Children of six and over want a robot of their own that really walks and that they can command from across the room. Toy shops want it at an impulse price. The product is a remote control humanoid robot with its handset. It walks forward and backward on two legs, stops when the child lets go, lights up and makes sounds. Steering is welcome only if the price allows it. The arms are posed by hand and stay where they are put. The figure should look like an armoured hero, in strong contrasting colours that don't wear off in play.

It is used indoors on smooth, dry floors. Children will hold the legs while it walks, lean on it and knock it over, and none of this may ruin the drive. It must meet the usual toy safety standards: a gap between moving parts that admits a 5 mm finger must also admit a 12 mm one, and the cells may be reached only with a tool. It runs on ordinary 1.5 V primary cells that any shop sells.

| Target | Value |
|---|---|
| Yearly volume | 100,000 sets |
| Cost ex works, boxed, without cells | US$7 at most |
| Robot, arms hanging | 235 mm high and 165 mm wide at most |
| Handset, for small hands | 70 mm wide and 42 mm deep at most |
| Mass of both, with cells | 550 g at most |
| Walking speed | 45 mm/s at least |
| Lift of the stepping foot | 3 mm clear of the floor at least |
| Robot's supply | 4.5 V, 1.8 W walking |
| Walking time on one set of cells | 2 h at least |
| Radio range | 5 m at least |
| Child leaning on the head | 50 N downward |
| Thumb on a key | 30 N |
| Knock on any projecting part of a foot | 22 N upward |

The designer's answer:

**What walking costs in torque and current**

1. **Work from the weight on one foot.** I estimate the robot at 370 g with cells, or 3.6 N. At 4.5 V, 1.8 W allows 0.4 A. AAA cells would last about 2 h at that current, with nothing in hand, so I take three AA cells.

**Two legs from one motor**

2. **One motor turns two cranks half a turn apart.** Rollers under shuffling feet would be cheaper, but the feet would never lift. A motor for each leg would steer, but it doubles the drive and needs sensors to keep the legs in opposite phase. The US$7 aim decides for one motor and no steering.

3. **Each leg is a lever.** Its top slides up and down 35 mm above the crank pin, and its ankle lies 84.75 mm below the pin. With a 4 mm throw the foot moves 8 × 119.75/35 = 27 mm, so one turn gives 55 mm. At 59 rpm that is 54 mm/s. A 3 mm throw would give only 41 mm/s.

4. **A second link keeps the sole level.** It runs 18 mm behind the leg bar's end pivots and makes a parallelogram with it. Bars and links are glass-filled PA6, since a bending leg lowers the lifted foot. The ABS leg shells close round the bar.

**Standing on one foot without shifting weight**

5. **Two bars reach inward from each foot, 12 mm past the middle.** The standing foot should therefore always lie under the body, if only just, and no sideways rocking mechanism is needed. The bars of the two feet pass over each other. The lift is 8 mm, and I estimate that play and bending take 3. That leaves 5 mm over ribs 4 to 4.5 mm high, so the rear bar's top falls 2° toward its tip.

**A drive that children can hold still**

6. **The ratio is 135:1.** Raising the body takes 3.6 N × 4 mm = 14 mN m before friction. A size 130 motor at 0.6 mN m gives 0.6 × 135 × 0.55 = 45 mN m. With one 36:10 stage fewer it would give 12 to 14, which leaves nothing for friction in the legs.

7. **The motor stands upright.** The gearbox is 22 mm wide between the sliding carriers, and the motor's can is 25 mm long, so it can't lie across. A crown gear turns the drive through 90°. The gears are acetal, module 0.5; the three between motor and crankshaft turn on 2 mm steel pins.

8. **An overload clutch sits on the crankshaft.** A 15 N spring presses six sloping face teeth together at a mean radius of 4.2 mm. With 35° ramps and a friction angle of 11°, they slip at 15 × tan 46° × 4.2 = 65 mN m, nominally 70. The motor could push 1.6 × 135 × 0.55 = 119 mN m, so a held leg slips the clutch before the motor stalls.

9. **The crankshaft is cold-headed steel.** Heading forms its collar and shoulders without turning. Opposite flats on its 3 mm ends set the cranks half a turn apart.

**A body that closes round everything**

10. **The torso splits into front and back.** Gearbox, neck flange and shoulder stubs are laid into one half and trapped by the other, with three screws. Cells in the feet would lower the weight, but their wires would flex at every step. They go in the back, and no wire enters a limb. Partitions keep the wires off the linkage.

11. **Rubber rings hold the arms' pose.** The shoulder ring is 12.2 mm across in its groove and runs in an 11.5 mm bore, so it is squeezed 0.35 mm. The stub has a second bearing further inside the torso, which stops the arm from tilting into the leg.

12. **The hips get finger room, and the ankles a guard.** Each leg's round drum orbits in an arch of the waist. A niche above it leaves at least 12 mm at the top of the orbit, though not yet at its lower corners, and a fin on the leg shuts the arch from inside. On each foot a ridge stands behind the calf and a guard goes round the front of the shin. Without the guard, the gap under the shin plate would open to more than 6 mm at every step; with it, about 4 mm is left at most. The guard is a piece of its own, pegged and cemented on last, because the shin plate goes on from the front and would strike a ridge moulded on the foot.

**Colour without paint**

13. **Contrast comes from separate white, black and tinted mouldings.** Most are pegged and cemented on. Masked painting would cost labour on every robot and wear off. The claw and the wrist bosses are moulded in silver-grey ABS, which shines less than sprayed silver but can't wear off. One arm carries the claw; the other ends in its bare wrist peg.

**Handset and radio**

14. **The handset has one rocker and one button.** Letting go of the rocker stops the motor. The radio works at 27 MHz with a whip aerial and a cheap encoder and decoder pair; the boards' chips aren't drawn. Wide key stems land on the switch housings, so a hard thumb doesn't crush the plungers. Two AA cells supply it.

**Making, at 100,000 a year**

- ABS shells and trim, PC visor and lens: injection moulded, walls mostly near 1.5 mm, about 1° of draft. Screw posts stand in one half and screw wells in the other.
- Gears, cranks and carriers: moulded acetal. Bars and links: moulded PA6-GF30.
- Contacts: stamped and nickel plated. Springs: coiled.
- Bought: motor, pins, O-rings, switch, resettable fuse, speaker, lamps, plugs, screws and aerial.

**Assembly and service**

1. Load the crankshaft with spring, output gear and clutch hub. Lay pins, gears, shaft and motor in one gearbox half and close it.
2. Pass each leg bar and link up through its foot, then fit sole, shells and trim, and last the guard in front of the shin.
3. Press on the cranks, fit the carriers, hang the legs and snap in the hip caps.
4. Set the trimmed torso front, with its receiver, on the gearbox. Add the head and three unlike keyed plugs, lay in the arms and screw on the back.
5. Fit the cells and the doors with their captive screws.

Torso, head and handset open with screws. The hip caps have square barbs against children's fingers, so removing a leg may cost its cap.

**Check against the brief**

- Cost: not costed. One motor, hand-posed arms and unpainted trim serve it. All pieces and some 50 screws must be priced before tooling.
- Size: met. The robot is about 209 mm of 235 high and 146 mm of 165 wide over the elbow studs.
- Handset: met, 60 mm of 70 wide and 37 mm of 42 deep over the keys, without the aerial.
- Mass: to be tested. The budget is 440 g, and the pieces may come nearer 480 g.
- Speed: met on fresh cells by calculation, 54 mm/s without slip against 45. Below about 4 V it falls short, and another ratio would hardly help, so part-used cells call for a stronger motor or less friction.
- Foot lift: to be tested, 8 − 3 = 5 mm expected.
- Supply: 4.5 V met by three 1.5 V cells; 1.8 W to be tested.
- Walking time, range, lights, sound and arms holding their pose: to be tested.
- Falls and the other toy safety tests: not shown; doors and trim must stay on when dropped.
- 50 N on the head: to be tested. If one crank stands at or near dead centre, its shaft end takes 54 N at 8.75 mm, or about 220 MPa at the flat. Otherwise the clutch slips until both feet share the load. The standing foot's bars, bent by at least 54 N × 13 mm, have still to be worked out.
- 30 N on a key: to be tested, with the board and its screws.
- 22 N on a foot: to be tested. The front bar's rib sees 22 × 23 N mm on 6.8 × 4.5 mm, or 22 MPa; the foot's wall behind it is the doubt, and its bending must be calculated.
- Cells behind a tool: met, a captive M2 screw holds each door.
- Finger gaps: missed. 12 mm is kept straight above the hip drums, but the niche's lower corners stand 20 mm from the crankshaft's middle and the drum sweeps 13.5, which leaves about 6.5 mm. The gap under the front of the waist is unguarded too. The niche and the waist's front edge must be cut back until 12 mm stays open. For that the niche would have to run 22.5 mm to each side instead of 16, and the chest is only about 20 mm deep there. How the chest closes round so wide a niche, and how far the waist's edge must go back, has still to be worked out, and the model has neither change. The foot bars miss too: at full stride about 6 mm stays between one foot's front bar and the other's rear bar, so they need a shield or another layout. Under the front of the shins the guards leave about 4 mm by calculation, which the gauges must confirm.

Two margins are thin. At the start of a step I estimate the weight 25.5 mm behind the standing leg's middle, and the foot bears to 26.8 mm. The passing foot bars clear each other by less than 1 mm at the closest, and their tips may brush the other foot. Before release the heel must reach further back and the bars be reshaped to pass freely.

design.py (build123d, millimetres) builds the pieces and their assembly, and ends with product, the parts list, where each made piece names the folder of its shop programs. Its other words: bodies: what moves as one, the first standing still; joins: how the copies of a body hold; joints: a tree, each at 0 in the pose drawn; stops: copies that meet at the end of a range; loops: pins that close a linkage; couples: gears, screws, belts and cables; followers: pushed along until they touch; cables: drawn only; order: each copy with the way it comes from, and how far; show: about six seconds of the product at work; yearly: how many are made in a year; spec: the ratings, loads, sizes and flows of such a product; drives: what moves each axis; tools: tool points with their payload; balances: it walks, flies, swims or balances. Part 1 of 4:

FILE: design.py
"""Radio-controlled walking toy robot with its handset. x runs to the robot's left, y backward, z up."""

import math
from functools import cache

from build123d import *


# Sketch planes. A point on them is (x, z), (y, z) or (x, y); depth on FRONT counts forward.
FRONT, SIDE, TOP = Plane.XZ, Plane.YZ, Plane.XY
ACROSS = Plane(origin=(0, 0, 0), x_dir=(0, 0, 1), z_dir=(0, 1, 0))
AHEAD, BEHIND = 1, -1
OUTER, INNER = 1, -1
LEFT, RIGHT = 1, -1
ORIGIN = (0, 0)

# Mouldings
WALL = 1.5
RIB = 1.2
DRAFT = 1
BOSS_DRAFT = 0.6
PAST = 1.2  # how far a shell's hollow runs past its seam
GLUE_GAP = 0.05
PLAY = 0.1  # a side, on moulded pivots and seats
LEAD_IN = 0.3
PEG_D, PEG_L = 2.6, 2.2
PEG_HOLE = PEG_D + 2 * GLUE_GAP

# Tapping screws ST2.2 and their bosses
SCREW_D, SCREW_L, SCREW_HEAD_D, SCREW_HEAD_H = 2.2, 6.5, 4.2, 1.8
SHORT_SCREW_L, WASHER_D, WASHER_T = 5, 6.5, 0.5
PILOT_D, PILOT_MOST, CLEAR_D = 1.8, 14, 2.4
POST_D, WELL_D, TUBE_D, SEAT, COLLAR_H = 4.5, 4.8, 7.1, 1.5, 1

# Captive door screws M2 in brass inserts; a washer whose bore is smaller than the thread stays on the neck
DOOR_SCREW_D, DOOR_SCREW_L, DOOR_NECK_D, DOOR_NECK_END, SUNK_HEAD_D, SUNK_RIM = 2, 6, 1.4, 2.6, 3.8, 0.1
RETAINER_D, RETAINER_BORE, RETAINER_T = 4, 1.5, 0.5
INSERT_D, INSERT_L, INSERT_SUNK, DOOR_BOSS_D = 3, 4, 0.6, 6.4

# Torso. Outlines are (across, height, corner radius); profiles are (depth, height, corner radius).
CHEST = [(11, 123.6, 14), (23, 120, 14), (29.3, 108.6, 0), (32.6, 109, 0), (36.4, 123, 30), (37.2, 150, 60), (36.6, 170, 0)]
CHEST_PROFILE = [(-20, 95), (26, 95), (30, 127, 60), (30, 148.5, 22), (12.5, 162.5, 14), (-20, 163.4)]
CHEST_BOW, CHEST_EDGE = 42, 1.4  # the chest is turned about an upright line this far behind the seam
WAIST = [(30.6, 102, 0.8), (31.5, 130, 0)]
WAIST_PROFILE = [(-20, 95), (22.5, 95), (24, 135), (-20, 135)]
WAIST_BOW = 48
FLANK = [(32.4, 109.4, 0), (33.4, 118, 0)]  # joins the hollows of waist and chest
PELVIS = [(8.2, 74.2, 3), (14.6, 85, 3), (15.3, 101, 12), (18.5, 111, 20), (26, 126, 0), (22, 130, 0)]
PELVIS_DEPTH = {AHEAD: 25.2, BEHIND: 19}
PELVIS_EDGE = 1
GROIN_TOP, GROIN_BOTTOM, GROIN_SET_BACK = 85, 73, 7.5
GROIN_BAR, GROIN_BAR_Z = (10, 2.2), 79
BELLY = [(9.6, 103.6, 3.5), (22, 127, 0)]
BELLY_DEPTH, BELLY_SLOPE = 27.4, 35
COLLAR_ROWS = [(149, 20.5, 27.6, 9.5, 13), (163.6, 18, 18, 8, 11)]  # height, half width, depth, bevel across and deep
COLLAR_SET_BACK = 1.3  # of the hollow's foot, behind the sloping front
CRANK_HOLE_D = 16.6
NECK_D, NECK_BORE, NECK_FLANGE_D, NECK_FLANGE_FLATS, NECK_FLANGE_T = 17, 14, 22, 19, 1.4
NECK_SEAT_Z = 161.2
TORSO_SCREWS = [(19.2, 152.8), (-19.2, 152.8), (0, 80.5)]  # the upper two lie in the cell bay, clear of its springs
FLANK_TAB_X, FLANK_TAB_Z = (33.6, 35.3), 138  # tabs of the back that line up the flanks
PACK = [(31.4, 99.4, 3), (31.4, 161.4, 3)]  # the cell box on the back
PACK_DEPTH, PACK_EDGE = 31.8, 1

# A partition in each flank keeps the wires from the linkage, and is the shoulder's inner bearing
PARTITION_X, PARTITION_BOTTOM = (24.2, 25.6), {AHEAD: 141, BEHIND: 122.8}
WIRE_D, WIRE_SLOT, WIRE_SLOT_DEPTH, WIRE_SLOT_Z = 0.9, 1.4, 11.4, 154.6  # 28 AWG; the slots narrow to grip it
CLIP_X, CLIP_BOTTOM, CLIP_SLOT_Z = (14.4, 15.6), 155.6, 158.2
CHANNEL_X, CHANNEL_Z, CHANNEL_END, CHANNEL_BEND, CHANNEL_RIB = 6, 141, 112, 3, (0.9, 1.3)  # on the floor of the cell bay

# White trim and lens of the torso
TRIM_T = 1.2
PANEL = [(20.2, 130.4, 0.8), (33.3, 120.8, 0.8), (35, 126, 8), (35.3, 150.2, 0.8), (21, 145.2, 0.8)]
PANEL_PEGS = [(28, 131), (28, 142)]
PAD_AT, PAD_LEAN, PAD_SWEEP, PAD_R, PAD_END = (22, 138), 11, 21.9, 5.6, 49  # a ridge bent about this point
PAD_PEG = (25.4, 157.2)
LENS_Z, LENS_W, LENS_H, LENS_RISE, LENS_SEAT = 143, 21.6, 13, 1.6, 1.2
BEZEL_Z, BEZEL_W, BEZEL_H, BEZEL_DEPTH, BEZEL_EDGE = 143.6, 28.4, 20, 32.6, 1
BROW = [(9.6, 150, 0), (7.6, 154.6, 1.5)]
BROW_DEPTH = 29.6
STERNUM = [(9, 124.2, 0.6), (7.3, 136, 0)]
BEZEL_PEGS = [(0, 129)]
BELLY_PLATE = [(6.2, 106.3, 0.9), (4.8, 113, 0.9)]
BELLY_PEGS = [(0, 109.6)]
BELT_PLATE = [(13.2, 85.8, 1), (13.8, 95.8, 1)]
BELT_PEGS = [(8.4, 90.6), (-8.4, 90.6)]
RIVET_D, RIVET_RING, RIVET_SUNK = 3, 4.4, 0.4

# Head
HEAD_PROFILE = [(0, 163.8, 0), (16, 164.6, 3), (25.4, 174.5, 17), (25.4, 206.4, 23), (0, 206.6, 0)]
CHIN_LINE_Z, CHIN_LINE = 171.5, 0.35
VISOR = [(0, 179, 120), (20.2, 180.4, 3), (19.2, 197.4, 13), (0, 198.6, 50)]
VISOR_PROUD, VISOR_FLANGE, VISOR_FLANGE_T, VISOR_BACK, VISOR_BORE = 0.2, 1.4, 1.8, 9.2, 31
VISOR_RIM_W, VISOR_RIM_H = 1.1, 0.35
EAR_Z, EAR_X, EAR_D, EAR_H, EAR_EDGE, EAR_SKIRT = 184.5, 24.9, 18.4, 6.6, 3.6, 2.6
BOOM_ANGLE = 37  # below straight ahead
BOOM = [(5, 3.6, 0), (22, 1.7, 0)]  # along it, half width
BOOM_UNDERSIDE = [(0, 0), (9.4, 0), (17, -3.8), (30, -11.4)]
BOOM_T, MIC_AT, MIC_D, MIC_FLAT = 3.6, (23.8, -6.2), 8, 0.7
CHEEK = [(5, 4.4, 0), (22, 2.2, 1.8)]
BAND_W, BAND_T = 8.4, 2.6
EYE_X, EYE_Z, EYE_DEPTH = 9.7, 185, 10.8
EYE_BOARD = [(4.5, 171, 1), (4.5, 178, 1), (17, 178, 1), (17, 189, 2), (11.5, 196.5, 2)]  # the dark ground behind the eyes
EYE_SCREW = (0, 174.5)
HEAD_SCREWS = [(11.5, 171.6), (-11.5, 171.6)]
SPEAKER_Z, SPEAKER_D, SPEAKER_T, SPEAKER_SEAT = 187.5, 20, 3.2, 17.5
SOUND_SLOT, SOUND_PITCH = (10, 1.4), 3.4

# Arms, drawn hanging, with z = 0 on the shoulder's axis
SHOULDER_Z = 148
STUB_D, STUB_BORE, STUB_FLANGE_D = 11.3, 5.6, 15.4
BEARING_X, FLANGE_T, RING_X = 34.2, 1.5, 35.7
JOURNAL_D, JOURNAL_BORE, JOURNAL_PLAY, JOURNAL_SHOULDER_D = 7.6, 4.6, 0.05, 9.6  # runs in the partition
SHOULDER_RING, ELBOW_RING, RING_CORD, SHOULDER_GROOVE_D = 9, 7, 1.5, 9.2  # O-rings 9 x 1.5 and 7 x 1.5
UPPER_ARM_ROWS = [(-29.4, 41, 69.6, 9.2), (-26.8, 41.6, 68.6, 9.3), (-25, 42.4, 63, 9.5), (-18.5, 39.9, 58.8, 10), (-8, 39.7, 52.4, 9.8), (9.5, 39.7, 52, 9.2)]
ARM_BEVEL = 2.6
UPPER_ARM_SCREWS = [(45.9, 3), (47.4, -13)]
ELBOW_X, ELBOW_DROP, FORK_R, FORK_GAP, FORK_W = 55, 39, 8.6, 17.4, 30
HOOD = [(37.6, -1.6, 0), (58, 1.8, 1), (66.6, 24, 0), (66.6, 30, 0), (37.6, 30, 0)]
HOOD_ROWS = [(35, 14.2, 17), (51, 20.2, 18.6), (68, 24.2, 17.5)]  # x, top, depth
HOOD_ROUND = 12.5
SHIELD = [(40.5, 16.5, 0), (54, 7, 2), (63, 26, 0), (40.5, 26, 0)]
HOOD_BEAD = [(56.3, 2.4), (58, 2.4), (66.4, 24), (66.4, 26), (65.4, 26)]
SHIELD_RISE = 0.5
SLEEVE = [(37.9, -17.7, 0.6), (54.6, -17.7, 1.2), (55.6, 6, 0), (37.9, 6, 0)]
SLEEVE_STEP = [(45, -15.4, 0), (57, -15.4, 0), (59.6, -12.5, 1.5), (59.8, 8, 0), (45, 8, 0)]
SLEEVE_DEPTH, STEP_DEPTH = 15.2, 12.6
ARMOUR_PINS = [(42, 13.2), (55.5, 15.6)]
DRUMS = [(10.4, 16.4, 66), (-5.6, 8.2, 64.6)]  # height, diameter, end
STUD_D, STUD_H, SMALL_STUD_D, SMALL_STUD_H = 13, 2.8, 6.6, 2.4

# Forearms, with the elbow at the origin; the left carries the claw, and the right ends in its bare peg
KNUCKLE_R, KNUCKLE_W = 9, 16.9
FOREARM_ROWS = [(-34.5, 11, 7.2), (-9.6, 13.6, 9)]  # height, half width, depth
RIDGE_ROWS = [(-30, 5.6, 8.7), (-12, 8.2, 10.6), (-9.3, 8.3, 9.3), (0, 8.3, 8.8)]
HEEL_ROWS = [(-13, 8.3, 8.6), (-6, 8.3, 9.6), (7, 8.3, 9.6)]
ELBOW_PAD = [(5, -5.5, 1.5), (6.8, 0, 1), (6.8, 6, 1.5)]
ELBOW_PAD_DEPTH = 11.4
ELBOW_STOP_W, ELBOW_STOP_DEPTH = 12, 7
WRIST_Z, WRIST_D, WRIST_DEPTH = -33, 15.2, 9.6
DISC_D, DISC_T = 11.2, 1.2
FOREARM_SCREWS = [ORIGIN, (0, WRIST_Z)]
WRIST_PEG_D, WRIST_PEG_END, WRIST_GROOVES, WRIST_GROOVE = 7.4, -44.4, (-41.4, -42.6), 0.35
PIVOT_D, PIVOT_L, RING_SEAT_L = 9.3, 1.9, 2.3
BOSS_D, BOSS_H = 13.8, 3.2
CLAW = [(7, -36, 0), (13.2, -50, 8), (11.8, -57.8, 6), (5.2, -62.4, 1), (2.6, -61.4, 0.8), (4, -48.6, 6), (-7.8, -46.8, 5.5), (-10.6, -55.6, 0.8), (-14.3, -52.8, 2), (-14.2, -44.2, 5), (-7, -36, 0)]
CLAW_DEPTH = 5.6
CLAW_PINS, CLAW_WEBS = [(8.2, -53.5), (-10.2, -46.4)], (0, -25)
SHOULDER_POSE = {LEFT: 0, RIGHT: 98}
ELBOW_POSE, ELBOW_MOST = {LEFT: 55, RIGHT: 60}, 90

# Walking linkage
CRANK_Z, THROW, CRANK_POSE = 97, 4, 26  # the left pin stands this far ahead of top dead centre
GUIDE_RISE, LEG_L, ANKLE_Z = 35, 84.75, 8.5
BAR_TOP_Y, BAR_FOOT_Y, LINK_BACK, GUIDE_Y = -10, -5, 18, 4.5  # the bar is cranked forward, so that the link can stand well behind it
BAR_X, BAR_T, BAR_W, BAR_SHANK, LINK_W = 18.5, 2.7, 9, 7.6, 5
EYE_D, TOP_EYE_D, PIVOT_SHOULDER_D = POST_D + 1.5 * PLAY, 8.2, 6.6
ANKLE_PIN_D, ANKLE_PIN_L, ANKLE_EYE_D = 3, 10, 7.6  # the pins are clamped in their seats; eyes and guides leave the body 1.2 degrees of pitch each way
ANKLE_PLAY = (0.05, 0.35)  # close on the faces that the body leans on when it stands on one foot
CRANK_X, CRANK_T, CRANK_HUB_D = 11.3, 5, 7.2
CARRIER_T, GUIDE_SPAN, GUIDE_SPARE = 2.5, 23, 1

# Leg shells, with z = 0 on the crank pin
LEG_SEAM = 25.3
LEG_ROWS = [(-73.4, -22.6, 16.8, 11, 11.2), (-55, -17, 18.5, 11, 12.1), (-47, -20.5, 18, 11, 12.1), (-22, -17.375, 16.8, 11, 12.1), (-11, -16, 16.2, 11, 8.5), (-3.5, -8.2, 8.2, 10.6, 8.3)]  # height, front, back, outer and inner depth
LEG_BEVEL = 3.4
HIP_NECK = [(-11.4, -13, 3), (14.4, -13, 3), (14.4, 6.4, 3)]
HIP_TOP = {INNER: [(8, 9.7, 4), (-11.4, 9.7, 3)], OUTER: [(10.6, 8.4, 1), (10.6, 19, 7), (-11.4, 19, 7)]}
HIP_D, HIP_DEPTH, HIP_EDGE, GUARD_DEPTH = 19, {OUTER: 11.1, INNER: 8.7}, 1.2, 3
HIP_CAP_D, HIP_CAP_H = 16.6, 2.4
HIP_HOLE_D, HIP_COLLAR_L, HIP_BARB, HIP_FINGER = 12, 5.5, 0.35, (1.1, 4)  # the cap snaps in over the crank screw
SNAP_ROOM = 0.2  # between its barbs and the collar
LEG_SCREWS = [(0, -33), (0, -62)]
STEADY_Z, STEADY_T, STEADY_PLAY = (-17, -48), 1.1, (0.15, 0.35)  # ribs that keep bar and link from bowing
LINK_RELIEF_Z = (-14, -9)  # the ridge inside the thigh, under the neck, leaves the link the same play
ANKLE_DISC_D, ANKLE_DISC_H = 20.4, 2.4
KNEE_PLATE = [(5.7, 0, 0.6), (5.7, 20, 0.6), (2.1, 20, 0), (4.6, 35, 0.6)]  # half width, up the leg
KNEE_PLATE_T, KNEE_PAD_T, KNEE_PAD_L = 1.6, 3.4, 20
KNEE_PEGS = [(0, 6), (0, 30)]
SHIN_W, SHIN_L, SHIN_T, SHIN_RIBS, SHIN_GROOVE = 12.4, 18.4, 3.6, 4, 1
SHIN_PEGS = [(0, 4.5), (0, 14)]
SEAM_LINE = 0.3
KNEE_CAP_Z, KNEE_CAP_D, KNEE_CAP_H, KNEE_CLAMP, KNEE_CLAMP_H = -42.5, 18, 3.4, (10, 24), 2.4
KNEE_BEADS, KNEE_BEAD_D, KNEE_BEAD_R, KNEE_BEAD_RISE = 16, 1.6, 7.4, 0.15
HOSE_Z, HOSE_L, HOSE_R, HOSE_RIBS, HOSE_GROOVE, HOSE_PEG_SPAN = (-21.4, -63.6), 17.4, 2.9, 8, 0.6, 12.2

# Finger guard at the hips: the outer half's neck rises behind the waist's side wall and shuts the arch in which the drum orbits,
# and a niche in the chest stays 12 mm above the drum
ARCH_D = HIP_D + 2 * THROW + 1.2
ARCH_WALL_X, NICHE_X, NICHE_HALF, NICHE_CORNER, NICHE_POCKET_Z = 29, 30.4, 16, 6, 113
NICHE_TOP = CRANK_Z + THROW + HIP_D / 2 + 12.3
NECK_SLOT, NECK_SLOT_DEPTH = (15.8, 29.1, 98, 104.5), {AHEAD: 15.3, BEHIND: 18.7}  # in the floor of the waist

# Feet, with y = 0 under the middle of the leg and z = 0 on the floor
FOOT_IN, FOOT_OUT, SOLE_OUT, TOE_Y, HEEL_Y = 13.2, 46.5, 50, -46, 40
FOOT_PROFILE = [(-43, -3), (-42.6, 14.6, 1.8), (BAR_FOOT_Y, 19.3, 40), (HEEL_Y - 0.4, 13.6, 4), (HEEL_Y, -3)]
HEEL_GUARD, HEEL_GUARD_X = [(19.1, -3), (19.6, 23.4, 1), (24, 23.4, 3), (34, 11, 0), (34.4, -3)], (15.6, 35)  # keeps fingers from under the calf
SHIN_GUARD, SHIN_GUARD_Z = [(7.4, -29.5, 2), (11.6, -25.3, 1), (7, -20.7)], (15, 23.4)  # half width and place; keeps fingers from under the shin
SHIN_ROOMS = [[(5.4, -27), (14.4, -18)], [(6.9, -28), (6.9, -18)]]  # for the rocking shin and its plate
SHIN_GUARD_PEGS, SHIN_GUARD_PEG_Z = [(8.6, -26), (-8.6, -26)], (18, 14.5)
RIM_PROFILE = [(-48, -3), (-48, 10), (-41.5, 10, 2), (-38, 14.2, 5), (BAR_FOOT_Y, 18.5, 40), (6, 17.1, 2), (6.4, -3)]
TOE_H, SOLE_Z, SOLE_TOP, SOLE_CORNER = 10, 0.6, 2.3, 4
TOE_STEP_X, TOE_STEP = 26, 0.5
SPUR_Y, SPUR_Z, SPUR_D, SPUR_X, SPUR_CHEEK_T = 13, 17.4, 11.6, (39, 49.8), 1.2
FOOT_BARS = [(-38, 8.4, 5.4), (8, 22, 16)]  # place, width at root and tip; under the middle of the body the foot bears to 27 behind the leg
FOOT_BAR_TIP, FOOT_BAR_T, FOOT_BAR_RIB, FOOT_BAR_CORNER = -12, 2.4, (6.8, 2.6), 2.2
FOOT_BAR_TOPS = [(4.5, 0), (4, 2)]  # the rib's height at the root, and degrees of fall to the tip: the lifted foot hangs 3 low and passes over them
GUSSETS, GUSSET_L = (-36, -1, 8, 17), 4.7  # behind the bars
SOLE_SCREWS = [(38, -26), (21, -21), (22, 27)]
SOLE_SEAT = 4.4
GRIP_PADS, GRIP_D, GRIP_T = [(41, -37), (42, 10)], 8, 1

# Gearbox, module 0.5
MODULE, PRESSURE_ANGLE, SHIFT, BACKLASH = 0.5, 20, 0.3, 0.08
PINION_N, CROWN_N, WHEEL_N, OUTPUT_N = 10, 26, 36, 40
RATIO = CROWN_N * WHEEL_N**2 * OUTPUT_N / PINION_N**4
BORE_PLAY, SET_IN = 0.15, 0.05  # the pins stand closer than the pitch circles, as the load parts the gears by their play
WHEEL_CENTRES, OUTPUT_CENTRES = (MODULE * (PINION_N + teeth) / 2 - SET_IN for teeth in (WHEEL_N, OUTPUT_N))
SECOND_BEARING, FIRST_BEARING = math.radians(156.7), math.radians(83)
CRANK_AT = (0, CRANK_Z)
SECOND_AT = (OUTPUT_CENTRES * math.cos(SECOND_BEARING), CRANK_Z + OUTPUT_CENTRES * math.sin(SECOND_BEARING))
FIRST_AT = (SECOND_AT[0] + WHEEL_CENTRES * math.cos(FIRST_BEARING), SECOND_AT[1] + WHEEL_CENTRES * math.sin(FIRST_BEARING))
CROWN_AT = (0, FIRST_AT[1] + math.sqrt(WHEEL_CENTRES**2 - FIRST_AT[0] ** 2))
WHEEL_T, PINION_L, PINION_TIP_R = 2.6, 4.6, 3.1
CROWN_X, CROWN_PINION_L, CROWN_DISC_T, CROWN_R, CROWN_TOOTH_H, CROWN_HUB_L = -8.1, 3.5, 1.3, (6.3, 7.6), 1.05, 6
FIRST_X, SECOND_X, OUTPUT_X, OUTPUT_T = -7.7, -4.1, -0.3, 3
PIN_D, PIN_L, HUB_D, END_PLAY = 2, 20, 4, 0.15
WHEEL_GAP = 0.4  # round the tips of the first wheel
SHAFT_D, SHAFT_L, SHAFT_FLAT, PRESS = 3, 32, 0.4, 0.08
SHAFT_BODY_D, SHAFT_SEAT_D, COLLAR_D, COLLAR_T = 4, 3.2, 5.8, 1.2
BEARING_FACE, BEARING_BOSS_D, HUB_RELIEF = 8.7, 6.2, (5.6, 0.3)
# The spring presses with 15 N as the teeth ride out: the greased clutch slips at 0.07 N m (0.06 to 0.09 at a friction of 0.1 to 0.3), and the motor stalls at 0.12.
CLUTCH_R, CLUTCH_TEETH, CLUTCH_W, CLUTCH_H, CLUTCH_FLANK = (3.2, 5.2), 6, 2.4, 0.6, 55  # the flanks' angle is to the axis
CLUTCH_DISC_T, CLUTCH_HUB_D = 1.6, 6.4
SPRING_D, SPRING_WIRE, SPRING_COILS, SPRING_FREE, SPRING_SEAT = 5.4, 0.6, 5, 13.3, 0.4
SPRING_L = BEARING_FACE - COLLAR_T + OUTPUT_X + SPRING_SEAT
CASE = [(12.2, 84.7, 12), (12.2, 157.2, 1.6), (-12.2, 157.2, 1.6), (-12.2, 125, 1), (-20.6, 125, 8), (-23.6, 95.6, 10), (-13.6, 84.7, 4)]
CASE_HALF, CASE_WALL = 11, 1.3
CASE_SCREWS, CASE_WEBS = [(8, 126), (-8, 126), (-11.9, 88.9)], (0, 180, 260)
CASE_PEGS = [(122.4, -15.5, -24.4), (92, 10.5, 16), (140.7, 11.4, 13.9)]  # height, root and tip in y
CASE_PINS = [(9.4, 109)]
CASE_PEG_D, SOCKET_D, SOCKET_L = 4, 6.4, (2.6, 2.6, 1.5)
MOTOR_Z, MOTOR_D, MOTOR_FLATS, MOTOR_L, MOTOR_SHAFT_L = 130.8, 20.1, 15.1, 25, 8  # size 130
MOTOR_NOSE, MOTOR_TAIL, MOTOR_TAG_Y = (6.15, 1.7), (10, 2.3), 7
MOTOR_PINION_DROP, PINION_BORE, PINION_NOSE = 2.6, 1.95, (3.8, 1.8)

# Cell bays for AA cells (IEC R6, 14.5 x 50.5 at the most)
CELL_D, CELL_L, CELL_NUB, CELL_PITCH = 14.3, 50.3, (5.1, 1.2), 14.8
BAY_L, BAY_DEPTH, BAY_Z, DOOR_T = 56.4, 16.3, 133.3, 1.5
LINK_BEVEL, LINK_BEVEL_W = (0.6, 3.6), 6  # depth and height, on the bay's lower edge where a levelling link swings back
HOOK_X, HOOK_W, HOOK_L, HOOK_T, TAB_D, TAB_OUT = 14, 6, 1.6, 1.2, 7.2, 4.4
CONTACT_T, CONTACT_W, CONTACT_H, CONTACT_CORNER, PIP_D, PIP_H = 0.3, 12.4, 12.4, 0.5, 1.8, 1
CELL_SPRING_D, CELL_SPRING_WIRE, CELL_SPRING_COILS, CELL_SPRING_FREE = 4.8, 0.4, 3, 8.4  # 3 to 5 N on cells from 49.2 to 50.5 long
TAG_AT, TAG_W, TAG_L, TAG_HOLE = 3.8, 2, 4.5, 1
FUSE_D, FUSE_T, FUSE_PITCH, FUSE_AT = 6.9, 3, 5.1, (2.5, -3.5, 9.4)  # from the plus tag, 2 mm clear of the walls
SWITCH_AT, SWITCH_DEPTH, SWITCH_BODY, SWITCH_KNOB, SWITCH_TRAVEL = (-15.6, 105.4), 28.7, (12.7, 6.6, 6.4), (3.9, 5), 2.2  # SS-12D10
SWITCH_PIN_PITCH, SWITCH_PIN_L, SWITCH_POSTS, CRADLE_H = 4.7, 3.4, 17.8, 2.5
SWITCH_SCREWS = [(SWITCH_AT[0] + end * SWITCH_POSTS / 2, SWITCH_AT[1]) for end in (1, -1)]

# Boards
BOARD_T = 1.2
RECEIVER_BOARD, RECEIVER_DEPTH = [(33.4, 126, 1), (33.4, 140.3, 1), (23, 140.3, 1), (23, 149.6, 1)], 15.5  # its wings bring the sockets out beside the linkage
RECEIVER_SCREWS, RECEIVER_REST = [(19, 145.5), (-19, 145.5)], (32.5, 40, 132.8, 134)
# JST top-entry connectors: ways, pitch, drill, the socket's length, width and height, its pins' distance from the nearer wall, height with the plug
JST = {"XH": (2, 2.5, 1, (7.4, 5.75, 7), 2.35, 9.8), "PH": (2, 2, 0.75, (5.9, 4.5, 6), 1.7, 8), "ZH": (4, 1.5, 0.7, (7.5, 3.5, 4.5), 1.3, 5.6)}
SOCKET_WALL, SOCKET_FLOOR, PLUG_KEY, PLUG_GRIP, PLUG_FLANGE_T = 0.5, 1.5, 1.1, 0.02, 0.8
SOCKETS = {"supply": ("XH", (-29.2, 133.5)), "motor": ("PH", (29.2, 130.6)), "head": ("ZH", (29.2, 137.2)), "handset": ("PH", (-20.6, 66))}
LED_D, LED_H, LED_PITCH, LEAD_D, LEAD_HOLE = 5, 8.6, 2.54, 0.5, 0.9
RECEIVER_AERIAL_PAD, SENDER_AERIAL_PAD, EYE_PADS = (-13, 147.6), (20, 82.5), [(-1.5, 186), (1.5, 186)]

# Handset, upright, with z = 0 at its lower end
HANDSET_L = 112
HANDSET = [(25, 0, 21), (30.2, 45, 150), (28, HANDSET_L, 14)]
HANDSET_DEPTH, HANDSET_EDGE = {AHEAD: 14, BEHIND: 16.4}, {AHEAD: 10, BEHIND: 8}
HANDSET_SCREWS = [(0, 101), (-12.5, 17), (12.5, 17)]
HANDSET_BAY_Z = 60.5
FACE_DEPTH, FACE_T = 15.2, 1.5
GRILLE_Z, GRILLE_SIZE, GRILLE_RING, GRILLE_H, GRILLE_SLOTS, GRILLE_PITCH = 84, (47, 53), 4, 4.4, 16, 2.6
LUG_D, LUG_SPAN, LUG_DOT_D = 7.4, (36.6, 34.4), 1.8
SADDLE, SADDLE_W = [(100, 2.4), (110, 2.4, 3), (113.3, -3, 5), (113.4, -7.4), (100, -7.4)], 24  # height, rise above the plinth
FACE_TONGUE = [(16.6, 21.4, 4), (18.6, 74, 0)]
PORT_D, PORT_Z, PORT_PITCH, PORT_RIM, LAMP_HOLE_Z = 6.8, 28.2, 10.6, (0.9, 0.4), 48.8
FACE_PEGS = [(0, 38), (0, GRILLE_Z)]
KEY_Z, ROCKER_X, ROCKER_SIZE, BUTTON_X, BUTTON_SIZE = 45.3, -18, (8.4, 20), 18, (11.4, 11.4)
KEY_FRAME, KEY_FRAME_DEPTH, KEY_DEPTH = 2.2, 18.2, 20
ARROW, RELIEF = [(0, -7.4), (2.5, -3.8), (1, -3.8), (1, 3.8), (2.5, 3.8), (0, 7.4)], 0.25
HORN = [[(-3.2, -1.2), (-1.6, -1.2), (0.6, -3), (0.6, 3), (-1.6, 1.2), (-3.2, 1.2)], [(1.8, -2.2), (2.8, -2.8), (2.8, 2.8), (1.8, 2.2)]]
TACT_BODY, TACT_H, TACT_FLOOR, PLUNGER_D, TACT_PITCH = (6, 5.9, 3.5), 5, 0.6, 2.9, 15.6  # long-travel tact switches; they close 1.3 down
KEY_PRELOAD, KEY_TRAVEL, ROCKER_SWING = 0.3, 1.2, 8.8  # a key ends its stroke on the switch's housing
ROCKER_PIVOT, ROCKER_ARM, ROCKER_SPARE, TRUNNION_D = 15.6, 8.2, 0.35, 2.2
BLADE, STEM_D, STEM_GAP, KEY_ROOM = (6.6, 1.9), 2.6, 0.3, 8
SCOOP_AT, SCOOP_SIZE, SCOOP_DEPTH = (0, 11.8), (28, 12), 0.5
MAST_X, MAST_PROFILE = 20.6, [(5.6, 102), (5.2, 118), (6.2, 118.5), (6.2, 126.5), (4.8, 128.5)]
KNOB_SIZE, KNOB_H, KNOB_EDGE = (25, 15), 9.4, 5.4
AERIAL_D, AERIAL_WIRE, AERIAL_SCREW, AERIAL_BOW, AERIAL_BEND, AERIAL_CAP = 4, 1.2, (MAST_X, 95), 140, 30, (6.4, 11)
AERIAL_TOP, AERIAL_TURN = 50, 55
SENDER = [(24.5, 32.5, 1), (24.5, 86, 1)]
SENDER_SCREWS, SENDER_DEPTH = [(-8.5, KEY_Z), (8.5, KEY_Z), (-15, 76)], 3.6
HANDSET_POSE = Location((141.4, -25.6, 7.42), (-29, -17, -52))


# ---------------------------------------------------------------- outlines and plain bodies


def slope(degrees):
    return math.tan(math.radians(degrees))


def both_sides(half):
    """The corners of a symmetric outline, from those of its right half."""
    return [*half, *[(-u, *rest) for u, *rest in reversed(half) if u]]


def oblong(width, height, radius=0, at=ORIGIN):
    return [(at[0] + i * width / 2, at[1] + j * height / 2, radius) for i, j in ((1, -1), (1, 1), (-1, 1), (-1, -1))]


def span(u0, u1, v0, v1, radius=0):
    return oblong(abs(u1 - u0), abs(v1 - v0), radius, ((u0 + u1) / 2, (v0 + v1) / 2))


def outline(corners, inset=0):
    """A flat face through corners (u, v, radius), moved inward by inset."""
    if sum(a[0] * b[1] - b[0] * a[1] for a, b in zip(corners, corners[1:] + corners[:1])) < 0:
        corners = corners[::-1]
    points = [Vector(*corner[:2]) for corner in corners]
    turns = []
    for k, corner in enumerate(corners):
        come, go = (points[k] - points[k - 1]).normalized(), (points[(k + 1) % len(points)] - points[k]).normalized()
        point = points[k] + Vector(-come.Y - go.Y, come.X + go.X) * (inset / (1 + come.dot(go)))
        if len(corner) < 3 or not corner[2]:
            turns.append([point])
            continue
        radius = max(corner[2] - math.copysign(1, come.cross(go).Z) * inset, min(corner[2], 0.45))
        half_turn = math.radians(come.get_angle(go)) / 2
        middle = point + (go - come).normalized() * (radius / math.cos(half_turn) - radius)
        turns.append([point - come * radius * math.tan(half_turn), middle, point + go * radius * math.tan(half_turn)])
    edges = []
    for before, turn in zip(turns[-1:] + turns, turns):
        edges.append(Edge.make_line(before[-1], turn[0]))
        if len(turn) == 3:
            edges.append(Edge.make_three_point_arc(*turn))
    return Face(Wire(edges))


def disc(diameter, at=ORIGIN):
    return Face(Wire.make_circle(diameter / 2, Plane((*at, 0))))


def oval(width, height, at=ORIGIN, inset=0):
    """An oval of four arcs."""
    a, b = max(width, height) / 2, min(width, height) / 2
    small = 1.2 * b * b / a if a > 1.25 * b else 0.85 * b
    large = ((a - small) ** 2 + b * b - small * small) / (2 * (b - small))
    way = Vector(a - small, large - b).normalized()
    u, v = a - small + way.X * (small - inset), way.Y * (small - inset)
    a, b = a - inset, b - inset
    arcs = [((u, -v), (a, 0), (u, v)), ((u, v), (0, b), (-u, v)), ((-u, v), (-a, 0), (-u, -v)), ((-u, -v), (0, -b), (u, -v))]
    turn = (lambda p: p) if width > height else (lambda p: (-p[1], p[0]))
    return Face(Wire([Edge.make_three_point_arc(*(Vector(*at) + Vector(*turn(p)) for p in arc)) for arc in arcs]))


def prism(plane, face, start, end, draft=DRAFT, edge=0):
    """A face drawn out from one depth to another, narrowing by draft, its far edge rounded."""
    if end < start:
        plane, face, start, end = Plane(plane.origin, plane.x_dir, -plane.z_dir), face.mirror(Plane.XZ), -start, -end
    face, way = face if face.normal_at().Z > 0 else -face, (0, 0, end - start)
    solid = Solid.extrude_taper(face, way, draft) if draft else Solid.extrude(face, way)
    if edge:
        solid = solid.fillet(edge, solid.faces().sort_by(Axis.Z)[-1].edges())
    return solid.moved(plane.offset(start).location)


def rod(plane, at, diameter, start, end, draft=0):
    """A round bar from one depth to another; it has its diameter at the start and narrows by draft."""
    base = Plane(plane.from_local_coords((*at, start)), plane.x_dir, plane.z_dir * math.copysign(1, end - start))
    length = abs(end - start)
    if draft:
        return Solid.make_cone(diameter / 2, diameter / 2 - length * slope(draft), length, base)
    return Solid.make_cylinder(diameter / 2, length, base)


def turned(plane, at, profile):
    """A round body from its profile (radius, depth, corner radius), which starts and ends on the axis or is closed."""
    upright = Plane(plane.from_local_coords((*at, 0)), plane.y_dir, plane.x_dir)
    return Solid.revolve(outline(profile).moved(upright.location), 360, Axis(upright.origin, plane.z_dir))


def cup(plane, face, depth, inset=0, edge=0, seam=0):
    """One half of a split body, from the seam to its depth; with an inset it is the hollow, and runs past the seam."""
    side = math.copysign(1, depth)
    return prism(plane, face, seam - side * PAST * (inset != 0), seam + depth - side * inset, edge=max(edge - inset, 0))


def bevelled(u0, u1, depth, across, deep=None, radius=0.8, draft=DRAFT):
    """The section of a half shell with bevelled shoulders."""
    deep = deep or across
    lean = (depth - deep) * slope(draft)
    return [(u0, 0), (u0 + lean, depth - deep, radius), (u0 + across, depth, radius), (u1 - across, depth, radius), (u1 - lean, depth - deep, radius), (u1, 0)]


def lofted(plane, rows, side, inset=0, ruled=True):
    """One half of a split body through rows (place, section); its two ends lean in for draft."""
    wires = []
    for k, (place, section) in enumerate(rows):
        end = (k == 0) - (k == len(rows) - 1)
        drop = (inset + PAST) * (inset != 0)
        section = [(section[0][0], -drop), *section[1:-1], (section[-1][0], -drop)]
        up = (plane.z_dir * side + plane.y_dir * end * slope(DRAFT)).normalized()
        station = Plane(plane.from_local_coords((0, place + end * inset, 0)), plane.x_dir, plane.x_dir.cross(up))
        wires.append(outline(section, inset).outer_wire().moved(station.location))
    return Solid.make_loft(wires, ruled)


def united(first, *others):
    return first.fuse(*others).solid()


def common(first, *others):
    for other in others:
        first = max((first & other).solids(), key=lambda solid: solid.volume)
    return first


def mirrored(part):
    with BuildPart() as other_hand:
        add(part)
        mirror(about=Plane.YZ, mode=Mode.REPLACE)
    return other_hand.part


# ---------------------------------------------------------------- features of the part that is being built


def cut(*tools):
    add(list(tools), mode=Mode.SUBTRACT)


def depth_to(body, plane, at, start, side):
    """The depth at which a line from start leaves the body."""
    hits = body.find_intersection_points(Axis(plane.from_local_coords((*at, start)), plane.z_dir * side))
    return side * max(side * plane.to_local_coords(point).Z for point, _ in hits)


def pilot(plane, at, mouth, end):
    """A tapered pilot hole with its lead-in."""
    side, r = math.copysign(1, end - mouth), PILOT_D / 2
    return turned(plane, at, [(0, mouth - side), (r + LEAD_IN, mouth - side), (r + LEAD_IN, mouth), (r, mouth + side * LEAD_IN), (r - abs(end - mouth) * slope(BOSS_DRAFT), end), (0, end)])


def screw_posts(plane, spots, tip, side, within):
    """Posts that rise from the wall of a shell to their tip, cored down to the wall."""
    walls = [depth_to(within, plane, at, tip, side) for at in spots]
    add([common(rod(plane, at, POST_D, tip, wall + side * POST_D, -BOSS_DRAFT), within) for at, wall in zip(spots, walls)])
    cut(*[pilot(plane, at, tip, tip + side * min(abs(wall - tip) - WALL, PILOT_MOST)) for at, wall in zip(spots, walls)])


def web(at, angle, width):
    """The outline of a web that ties a boss to the wall beside it."""
    return outline(span(0, 2 * POST_D, -width / 2, width / 2)).moved(Location((*at, 0), (0, 0, angle)))


def screw_wells(plane, spots, floor, side, within, collar=COLLAR_H):
    """Sunk seats for screw heads; a collar round each floor centres the post of the other half."""
    walls = [depth_to(within, plane, at, floor, side) + side * TUBE_D for at in spots]
    add([common(rod(plane, at, TUBE_D, floor - side * collar, wall, -BOSS_DRAFT), within) for at, wall in zip(spots, walls)])
    cut(*[rod(plane, at, WELL_D, floor + side * SEAT, wall, -BOSS_DRAFT) for at, wall in zip(spots, walls)])
    cut(*[rod(plane, at, CLEAR_D, floor - side, floor + side * 2 * SEAT) for at in spots])
    if collar:
        cut(*[rod(plane, at, POST_D + PLAY, floor, floor - side * 2 * collar, -8) for at in spots])


def peg(plane, at, root, tip, diameter=PEG_D):
    side, r = math.copysign(1, tip - root), diameter / 2
    return turned(plane, at, [(0, root), (r, root), (r, tip - side * LEAD_IN), (r - LEAD_IN, tip), (0, tip)])


def flipped(spots):
    return [(-u, *rest) for u, *rest in spots]


# ---------------------------------------------------------------- cell bays
# A bay is drawn on a plane that lies in the outer face: u along the cells, v toward the door's hooks, depth outward.

TORSO_BAY = Plane((0, PACK_DEPTH, BAY_Z), (-1, 0, 0), (0, 1, 0))
SENDER_BAY = Plane((0, HANDSET_DEPTH[BEHIND], HANDSET_BAY_Z), (0, 0, -1), (0, 1, 0))
CONTACT_U = BAY_L / 2 - 0.3  # the back of the contact plates
CELL_AXIS = PLAY + CELL_D / 2  # above the floor
CELL_SPRING_L = 2 * (CONTACT_U - CONTACT_T) - PIP_H - CELL_L
INSERT_TOP = -DOOR_T - INSERT_SUNK
DOOR_BOSS_END = INSERT_TOP - INSERT_L - RIB


def bay_width(cells):
    return cells * CELL_PITCH + 0.6


def cell_rows(cells):
    return [(k - (cells - 1) / 2) * CELL_PITCH for k in range(cells)]


def door_screw(cells):
    return (0, -bay_width(cells) / 2 - TAB_OUT)


def contact_places(cells):
    """End (+1 or -1), row and width in cells of each contact: the cells lie in series, head to tail."""
    rows = cell_rows(cells)
    bridges = [((-1) ** k, (rows[k] + rows[k + 1]) / 2, 2) for k in range(cells - 1)]
    return [(-1, rows[0], 1), *bridges, ((-1) ** (cells - 1), rows[-1], 1)]


def door_outline(cells, inset=0):
    u, v, tab = BAY_L / 2 + WALL, bay_width(cells) / 2 + WALL, door_screw(cells)[1] - TAB_D / 2
    return outline(both_sides([(TAB_D / 2, tab, TAB_D / 2 - 0.2), (TAB_D / 2, -v, 0.8), (u, -v, 1.5), (u, v, 1.5)]), inset)


def bay_hollow(plane, cells, inset=0):
    return prism(plane, outline(oblong(BAY_L - inset / 2, bay_width(cells)), inset), -DOOR_T, -BAY_DEPTH + inset, BOSS_DRAFT)


def hook_slots(plane, cells, reach):
    v = bay_width(cells) / 2
    return [prism(plane, outline(span(u - HOOK_W / 2, u + HOOK_W / 2, v - 1, v + reach)), -DOOR_T, -2 * DOOR_T - PLAY, 0) for u in (HOOK_X, -HOOK_X)]


def cell_bay(plane, cells, within):
    """A bay sunk into the back of a shell, with the door's rebate, hook slots and screw boss, and rails for the contacts."""
    # The rails stand out further than the pips, so only a cell's plus nub reaches one: a cell put in backwards makes no contact.
    add(bay_hollow(plane, cells, -WALL))
    add(common(prism(plane, door_outline(cells, -RIB), -DOOR_T / 2 - PLAY, -2 * DOOR_T, 0), within))
    add(rod(plane, door_screw(cells), DOOR_BOSS_D, -DOOR_T, DOOR_BOSS_END, BOSS_DRAFT))
    cut(bay_hollow(plane, cells), prism(plane, door_outline(cells), 1, -DOOR_T, 0))
    cut(*hook_slots(plane, cells, WALL + HOOK_L + 0.4), rod(plane, door_screw(cells), RETAINER_D + 4 * PLAY, 0, INSERT_TOP))
    cut(rod(plane, door_screw(cells), INSERT_D, 0, INSERT_TOP - INSERT_L), rod(plane, door_screw(cells), CLEAR_D, 0, DOOR_BOSS_END - 1))
    rails, slots = [], []
    for end, row, width in contact_places(cells):
        half = (CONTACT_W + (width - 1) * CELL_PITCH) / 2
        for edge in (1, -1):
            rails.append(prism(plane, outline(span(end * (CONTACT_U - 1.9), end * (BAY_L / 2 + 0.5), row + edge * (half - 1.1), row + edge * (half + 1.7))), -BAY_DEPTH - 0.5, -BAY_DEPTH + CONTACT_H - 1, BOSS_DRAFT))
        slots.append(prism(plane, outline(span(end * (CONTACT_U - 0.75), end * (CONTACT_U + 0.1), row - half - 0.1, row + half + 0.1)), -DOOR_T - 1, -BAY_DEPTH, 0.52))
        if width == 1:
            slots.append(prism(plane, outline(oblong(1.2, TAG_W + 0.6, at=(end * (CONTACT_U - 0.55), row - end * TAG_AT))), -BAY_DEPTH + 0.5, -BAY_DEPTH - 2 * WALL, 0))
    add(rails)
    cut(*slots)


def door(cells):
    with BuildPart() as lid:
        extrude(door_outline(cells, 2 * PLAY), -DOOR_T, dir=(0, 0, 1))
        with BuildSketch(Plane.XY.offset(-DOOR_T)):
            with Locations(*[(u, bay_width(cells) / 2 + (WALL + HOOK_L - 1) / 2) for u in (HOOK_X, -HOOK_X)]):
                Rectangle(HOOK_W - 4 * PLAY, WALL + HOOK_L + 0.4)
        extrude(amount=-HOOK_T)
        with Locations(door_screw(cells)):
            CounterSinkHole(CLEAR_D / 2, SUNK_HEAD_D / 2 + SUNK_RIM, counter_sink_angle=90)
    return lid.part


@cache
def make_torso_door():
    return door(3)


@cache
def make_handset_door():
    return door(2)


# ---------------------------------------------------------------- torso


def bowed(profile, bow, side, inset=0):
    """A side profile turned about an upright line on the far side of the seam."""
    upright = Plane((0, side * bow, 0), (0, side, 0), (side, 0, 0))
    face = outline([(-depth - bow, *rest) for depth, *rest in profile], inset).moved(upright.location)
    axis = Axis(upright.origin, (0, 0, 1))
    return Solid.revolve(face.rotate(axis, -85), 170, axis)


@cache
def chest_form(inset=0):
    return bowed(CHEST_PROFILE, CHEST_BOW, AHEAD, inset)


def collar_form(side, inset=0):
    set_backs = (COLLAR_SET_BACK * inset / WALL if side == AHEAD and inset > 0 else 0, 0)
    return lofted(FRONT, [(z, bevelled(-half, half, depth - back, *bevel)) for (z, half, depth, *bevel), back in zip(COLLAR_ROWS, set_backs)], side, inset)


def groin_slope(side, inset=0):
    depth = PELVIS_DEPTH[side]
    run = GROIN_SET_BACK / (GROIN_TOP - GROIN_BOTTOM)
    corners = [(10, 60), (-depth + run * (GROIN_TOP - 60), 60), (-depth - run * 10, GROIN_TOP + 10), (-depth - 10, 140), (10, 140)]
    return prism(SIDE, outline([(side * y, z) for y, z in corners], inset), -40, 40, 0)


@cache
def torso_body(side, inset=0):
    """Chest, waist, pelvis and collar, with the belly in front or the cell box behind."""
    chest = common(cup(FRONT, outline(both_sides(CHEST), inset), side * 32, inset), bowed(CHEST_PROFILE, CHEST_BOW, side, inset))
    if not inset:
        chest = chest.fillet(CHEST_EDGE, [e for e in chest.edges() if e.geom_type == GeomType.BSPLINE and abs(e.center().X) > 33.5])
    waist = common(cup(FRONT, outline(both_sides(WAIST), inset), side * 32, inset), bowed(WAIST_PROFILE, WAIST_BOW, side, inset))
    pelvis = common(cup(FRONT, outline(both_sides(PELVIS), inset), side * PELVIS_DEPTH[side], inset, PELVIS_EDGE * (not inset)), groin_slope(side, inset))
    if side == AHEAD:
        panel = prism(FRONT, outline(both_sides(BELLY), inset / 2), PELVIS_DEPTH[side] - inset - 0.4, BELLY_DEPTH - inset, BELLY_SLOPE)
    else:
        panel = cup(FRONT, outline(both_sides(PACK), inset), -PACK_DEPTH, inset, PACK_EDGE * (not inset))
    sides = [common(cup(FRONT, outline(both_sides(FLANK), inset), side * 32, inset), bowed(WAIST_PROFILE, WAIST_BOW, side, inset))] if inset else []
    return united(chest, waist, pelvis, collar_form(side, inset), panel, *sides)


def both_hands(left):
    return [*left, *[tool.mirror(Plane.YZ) for tool in left]]


@cache
def torso_openings(side):
    """Notches in the seam for the legs' necks, the cranks, the shoulders and the neck."""
    slot = prism(FRONT, outline(span(*NECK_SLOT)), -side, side * NECK_SLOT_DEPTH[side])
    crank = rod(SIDE, CRANK_AT, CRANK_HOLE_D, CASE_HALF, NECK_SLOT[0] + 2)
    shoulder = rod(SIDE, (0, SHOULDER_Z), STUB_D + 2 * PLAY, BEARING_X - 1, 45)
    return [*both_hands([slot, crank, shoulder]), rod(TOP, ORIGIN, NECK_D + 2 * PLAY, NECK_SEAT_Z - 1, 170)]


@cache
def hip_arches(side):
    """The round arch in the waist's side wall, and the niche in the chest above it."""
    niche = outline(both_sides([(NICHE_HALF, CRANK_Z - 2), (NICHE_HALF, NICHE_TOP - 0.3, NICHE_CORNER), (0, NICHE_TOP)]))
    niche = common(prism(FRONT, outline(span(NICHE_X, 45, 90, 130)), -side, side * 20), prism(SIDE, niche, 20, 50, 0))
    return both_hands([rod(SIDE, CRANK_AT, ARCH_D, ARCH_WALL_X - 1, NICHE_X + 2), niche])


def inner_walls(side, within, *sections, draft=BOSS_DRAFT):
    """Ribs that rise from the wall of a torso half to its seam, on both hands."""
    for hand in (LEFT, RIGHT):
        for x0, x1, z0, z1 in sections:
            add(common(prism(FRONT, outline(span(hand * x0, hand * x1, z0, z1)), 0, side * PACK_DEPTH, -draft), within))


def wire_slots(across, z, depth):
    """A slot through a rib, on both hands; wires are pressed in from the seam, and the other half shuts it."""
    side, mouth, root = math.copysign(1, depth), WIRE_SLOT / 2, WIRE_D / 2
    edge = [(side, mouth + LEAD_IN), (0, mouth + LEAD_IN), (-side * 0.6, mouth), (-depth, root)]
    return both_hands([prism(SIDE, outline([*[(y, z + half) for y, half in edge], *[(y, z - half) for y, half in reversed(edge)]]), across[0] - 1, across[1] + 1, 0)])


def wire_channel(half, end):
    """The outline of a band that runs in from the partition and down to the switch."""
    x, z = CHANNEL_X, CHANNEL_Z
    return outline([(end, z + half), (x - half, z + half, CHANNEL_BEND + half), (x - half, CHANNEL_END + half), (x + half, CHANNEL_END + half), (x + half, z - half, CHANNEL_BEND - half), (end, z - half)])


def link_bevels():
    """Room for the levelling links at the lower edge of the cell bay, on both hands."""
    (deep, high), x = LINK_BEVEL, BAR_X + BAR_T / 2
    y, z = PACK_DEPTH - BAY_DEPTH - WALL, BAY_Z - bay_width(3) / 2 - WALL
    wedge = outline([(y - deep, z + 2 * high), (y - deep, z - high), (y + 2 * deep, z - high)])
    return both_hands([prism(SIDE, wedge, x - LINK_BEVEL_W / 2, x + LINK_BEVEL_W / 2, 0)])


def torso_shell(side):
    """What both halves share: the wall, the hip arches, the partitions, the shoulder bearings, the neck's seat and the gearbox's sockets."""
    within, flats = torso_body(side, WALL / 2), NECK_FLANGE_FLATS / 2 + PLAY
    add(torso_body(side))
    cut(torso_body(side, WALL))
    inner_walls(side, within, (ARCH_WALL_X, 40, CRANK_Z, NICHE_TOP + WALL), draft=DRAFT)
    inner_walls(side, within, (BEARING_X, 40, SHOULDER_Z - 7, SHOULDER_Z + 7), (*PARTITION_X, PARTITION_BOTTOM[side], 170), (flats, flats + WALL, NECK_SEAT_Z - NECK_FLANGE_T, 170))
    add(common(prism(FRONT, outline(span(-NECK_FLANGE_FLATS / 2 - 1, NECK_FLANGE_FLATS / 2 + 1, NECK_SEAT_Z, 170)), 0, side * 30, -BOSS_DRAFT), within))
    pocket = common(prism(FRONT, outline(span(NICHE_X + 0.4, 45, NICHE_POCKET_Z, NICHE_TOP - 0.4)), -side, side * 30), torso_body(side, WALL))
    for tools in (torso_openings(side), both_hands([pocket, rod(SIDE, (0, SHOULDER_Z), JOURNAL_D + 2 * JOURNAL_PLAY, PARTITION_X[0] - 1, PARTITION_X[1] + 1)]), hip_arches(side)[::2], hip_arches(side)[1::2]):
        cut(*tools)
    for (z, _, tip), length in zip(CASE_PEGS, SOCKET_L):
        if tip * side < 0:
            mouth = -tip - side * length
            wall = depth_to(within, FRONT, (0, z), 0, side) if z < BAY_Z else -PACK_DEPTH + BAY_DEPTH + WALL / 2
            add(common(rod(FRONT, (0, z), SOCKET_D, mouth, wall + side * 0.5 * (z < BAY_Z), -BOSS_DRAFT), within))
            cut(rod(FRONT, (0, z), CASE_PEG_D + PLAY, mouth - side, -tip + side * PLAY))
    return within

def trim_holes():
    spots = [*PANEL_PEGS, *flipped(PANEL_PEGS), PAD_PEG, *flipped([PAD_PEG]), *BEZEL_PEGS, *BELLY_PEGS, *BELT_PEGS]
    return [rod(FRONT, at, PEG_HOLE, depth_to(torso_body(AHEAD, WALL / 2), FRONT, at, 0, AHEAD) - 3, 35) for at in spots]


@cache
def make_torso_front():
    with BuildPart() as shell:
        within = torso_shell(AHEAD)
        bar_depth = PELVIS_DEPTH[AHEAD] - (GROIN_TOP - GROIN_BAR_Z) * GROIN_SET_BACK / (GROIN_TOP - GROIN_BOTTOM)
        add(common(prism(FRONT, outline(oblong(*GROIN_BAR, 1, (0, GROIN_BAR_Z))), bar_depth - 1.2, bar_depth + 2, 0), groin_slope(AHEAD, -0.6)))
        screw_posts(FRONT, TORSO_SCREWS, 0, AHEAD, within)
        screw_posts(FRONT, RECEIVER_SCREWS, RECEIVER_DEPTH + BOARD_T, AHEAD, within)
        add(both_hands([common(prism(FRONT, outline(span(*RECEIVER_REST)), RECEIVER_DEPTH + BOARD_T, 30, -BOSS_DRAFT), within)]))
        inner_walls(AHEAD, within, (*CLIP_X, CLIP_BOTTOM, 170))
        cut(*wire_slots(PARTITION_X, WIRE_SLOT_Z, WIRE_SLOT_DEPTH), *wire_slots(CLIP_X, CLIP_SLOT_Z, WIRE_SLOT_DEPTH))
        cut(prism(FRONT, oval(LENS_W, LENS_H, (0, LENS_Z), LENS_SEAT), 22, 32, 0))
        cut(*trim_holes())
    return shell.part


@cache
def make_torso_back():
    """The back, with its cell bay and switch."""
    with BuildPart() as shell:
        within = torso_shell(BEHIND)
        seat = outline(oblong(*SWITCH_BODY[:2], at=SWITCH_AT), -RIB - PLAY)
        add(common(prism(FRONT, seat, CRADLE_H - SWITCH_DEPTH, -PACK_DEPTH, -BOSS_DRAFT), within))
        add(common(prism(FRONT, outline(span(RIGHT * (PARTITION_X[0] + 0.5), RIGHT * (ARCH_WALL_X + 0.5), NICHE_TOP + 0.2, NICHE_TOP + 0.2 + RIB)), 0, -20, -BOSS_DRAFT), within))
        cell_bay(TORSO_BAY, 3, within)
        cut(*link_bevels())
        floor = BAY_DEPTH - PACK_DEPTH + WALL / 2
        screw_wells(FRONT, TORSO_SCREWS[:2], 0, BEHIND, prism(FRONT, outline(span(-40, 40, 100, 170)), 2, floor, 0))
        screw_wells(FRONT, TORSO_SCREWS[2:], 0, BEHIND, within)
        inner_walls(BEHIND, within, (FLANK_TAB_X[0], 40, FLANK_TAB_Z - RIB / 2, FLANK_TAB_Z + RIB / 2))
        add(both_hands([prism(FRONT, outline(span(*FLANK_TAB_X, FLANK_TAB_Z - RIB / 2, FLANK_TAB_Z + RIB / 2)), 0, WALL, 5)]))
        (rib, height), level = CHANNEL_RIB, BAY_DEPTH + WALL - PACK_DEPTH
        add(both_hands([prism(FRONT, wire_channel(WIRE_D / 2 + rib, PARTITION_X[0] + 0.5), floor, level + height, 0)]))
        cut(*both_hands([prism(FRONT, wire_channel(WIRE_D / 2, PARTITION_X[0]), level, level + 2 * height, 0)]))
        cut(*wire_slots(PARTITION_X, CHANNEL_Z, level))
        screw_posts(FRONT, SWITCH_SCREWS, SWITCH_BODY[2] - SWITCH_DEPTH, BEHIND, within)
        cut(prism(FRONT, outline(oblong(*SWITCH_BODY[:2], at=SWITCH_AT), -PLAY), CRADLE_H + 1 - SWITCH_DEPTH, -SWITCH_DEPTH, 0))
        cut(prism(FRONT, outline(oblong(*SWITCH_BODY[:2], at=SWITCH_AT), 0.7), -SWITCH_DEPTH, WALL - PACK_DEPTH, 0))
        cut(prism(FRONT, outline(oblong(SWITCH_KNOB[0] + SWITCH_TRAVEL + 0.6, SWITCH_KNOB[0] + 0.6, at=SWITCH_AT)), -SWITCH_DEPTH, -PACK_DEPTH - 1, 0))
    return shell.part


def chest_pegs(spots, length=PEG_L, root=0.9):
    for at in spots:
        skin = depth_to(chest_form(), FRONT, at, 0, AHEAD)
        add(peg(FRONT, at, skin + root, skin - length))


@cache
def make_left_chest_panel():
    with BuildPart() as panel:
        add(common(prism(FRONT, outline(PANEL), 5, 35, 0), chest_form(-TRIM_T)))
        cut(chest_form(-GLUE_GAP))
        chest_pegs(PANEL_PEGS)
    return panel.part


@cache
def make_right_chest_panel():
    return mirrored(make_left_chest_panel())


@cache
def make_left_collar_pad():
    with BuildPart() as pad:
        plane = Plane((PAD_AT[0], 0, PAD_AT[1]), (0, -1, 0), (-math.cos(math.radians(PAD_LEAN)), 0, math.sin(math.radians(PAD_LEAN))))
        start = plane.location * Location((0, 0, 0), (0, 0, PAD_END)) * Location((PAD_SWEEP, 0, 0), (90, 0, 0))
        add(Solid.revolve(disc(2 * PAD_R).moved(start), 90 - PAD_END - 0.3, Axis(plane.origin, plane.z_dir)))
        add(Solid.make_sphere(PAD_R, Plane(start), 0, 90))
        cut(chest_form(-GLUE_GAP))
        chest_pegs([PAD_PEG], PEG_L + 1.2, 2.6)
    return pad.part


@cache
def make_right_collar_pad():
    return mirrored(make_left_collar_pad())


@cache
def make_bezel():
    """The ring round the chest lens, with its brow and the plate below."""
    with BuildPart() as bezel:
        add(prism(FRONT, oval(BEZEL_W, BEZEL_H, (0, BEZEL_Z)), 20, BEZEL_DEPTH, edge=BEZEL_EDGE))
        add(prism(FRONT, outline(both_sides(BROW)), 20, BROW_DEPTH, edge=BEZEL_EDGE / 2))
        add(common(prism(FRONT, outline(both_sides(STERNUM)), 20, 35, 0), chest_form(-TRIM_T)))
        cut(chest_form(-GLUE_GAP), collar_form(AHEAD, -PLAY))
        cut(prism(FRONT, oval(LENS_W, LENS_H, (0, LENS_Z), LENS_SEAT), 20, 35, 0))
        cut(prism(FRONT, oval(LENS_W, LENS_H, (0, LENS_Z), -GLUE_GAP), BEZEL_DEPTH - LENS_RISE, 35, 0))
        chest_pegs(BEZEL_PEGS)
    return bezel.part


@cache
def make_chest_lens():
    with BuildPart() as lens:
        extrude(oval(LENS_W, LENS_H), LENS_RISE + 0.3)
        fillet(lens.edges().group_by(Axis.Z)[-1], LENS_RISE - 0.4)
    return lens.part


def flat_trim(half, pegs):
    extrude(outline(both_sides(half)), TRIM_T)
    add([peg(TOP, at, 0, -PEG_L) for at in pegs])


@cache
def make_belly_plate():
    with BuildPart() as plate:
        flat_trim(BELLY_PLATE, BELLY_PEGS)
        fillet(plate.edges().group_by(Axis.Z)[-1], 0.5)
    return plate.part


@cache
def make_belt_plate():
    with BuildPart() as plate:
        flat_trim(BELT_PLATE, BELT_PEGS)
        fillet(plate.edges().group_by(Axis.Z)[-1], 0.5)
        cut(*[rod(TOP, at, RIVET_RING, TRIM_T + 1, TRIM_T - RIVET_SUNK, 10) for at in BELT_PEGS])
        add([prism(TOP, disc(RIVET_D, at), TRIM_T - RIVET_SUNK, TRIM_T + RIVET_SUNK, 10, 0.7) for at in BELT_PEGS])
    return plate.part


# ---------------------------------------------------------------- head


def head_profile(inset=0):
    whole = outline([*HEAD_PROFILE, *flipped(HEAD_PROFILE[-2:0:-1])], inset)
    return (whole & outline(span(0, 40, 150, 220))).face()


@cache
def head_form(inset=0, side=AHEAD):
    """The whole helmet; the seam of its surface lies away from this side."""
    return Solid.revolve(head_profile(inset).moved(SIDE.location).rotate(Axis.Z, 90 - 90 * side), 360, Axis.Z)


def neck_form():
    top, bottom = HEAD_PROFILE[1][1] + WALL / 2, NECK_SEAT_Z - PLAY - NECK_FLANGE_T
    return [(0, bottom - 0.1), (NECK_FLANGE_D / 2, bottom + 0.15), (NECK_FLANGE_D / 2, NECK_SEAT_Z - 2 * PLAY), (NECK_D / 2, NECK_SEAT_Z - PLAY), (NECK_D / 2, top), (0, top)]


@cache
def head_openings():
    """Notches in the seam for the wires, the ear cups' pegs and the headband's peg."""
    return [rod(TOP, ORIGIN, NECK_BORE, 155, 170), rod(SIDE, (0, EAR_Z), PEG_HOLE, -30, 30), rod(TOP, ORIGIN, PEG_HOLE, 200, 212)]
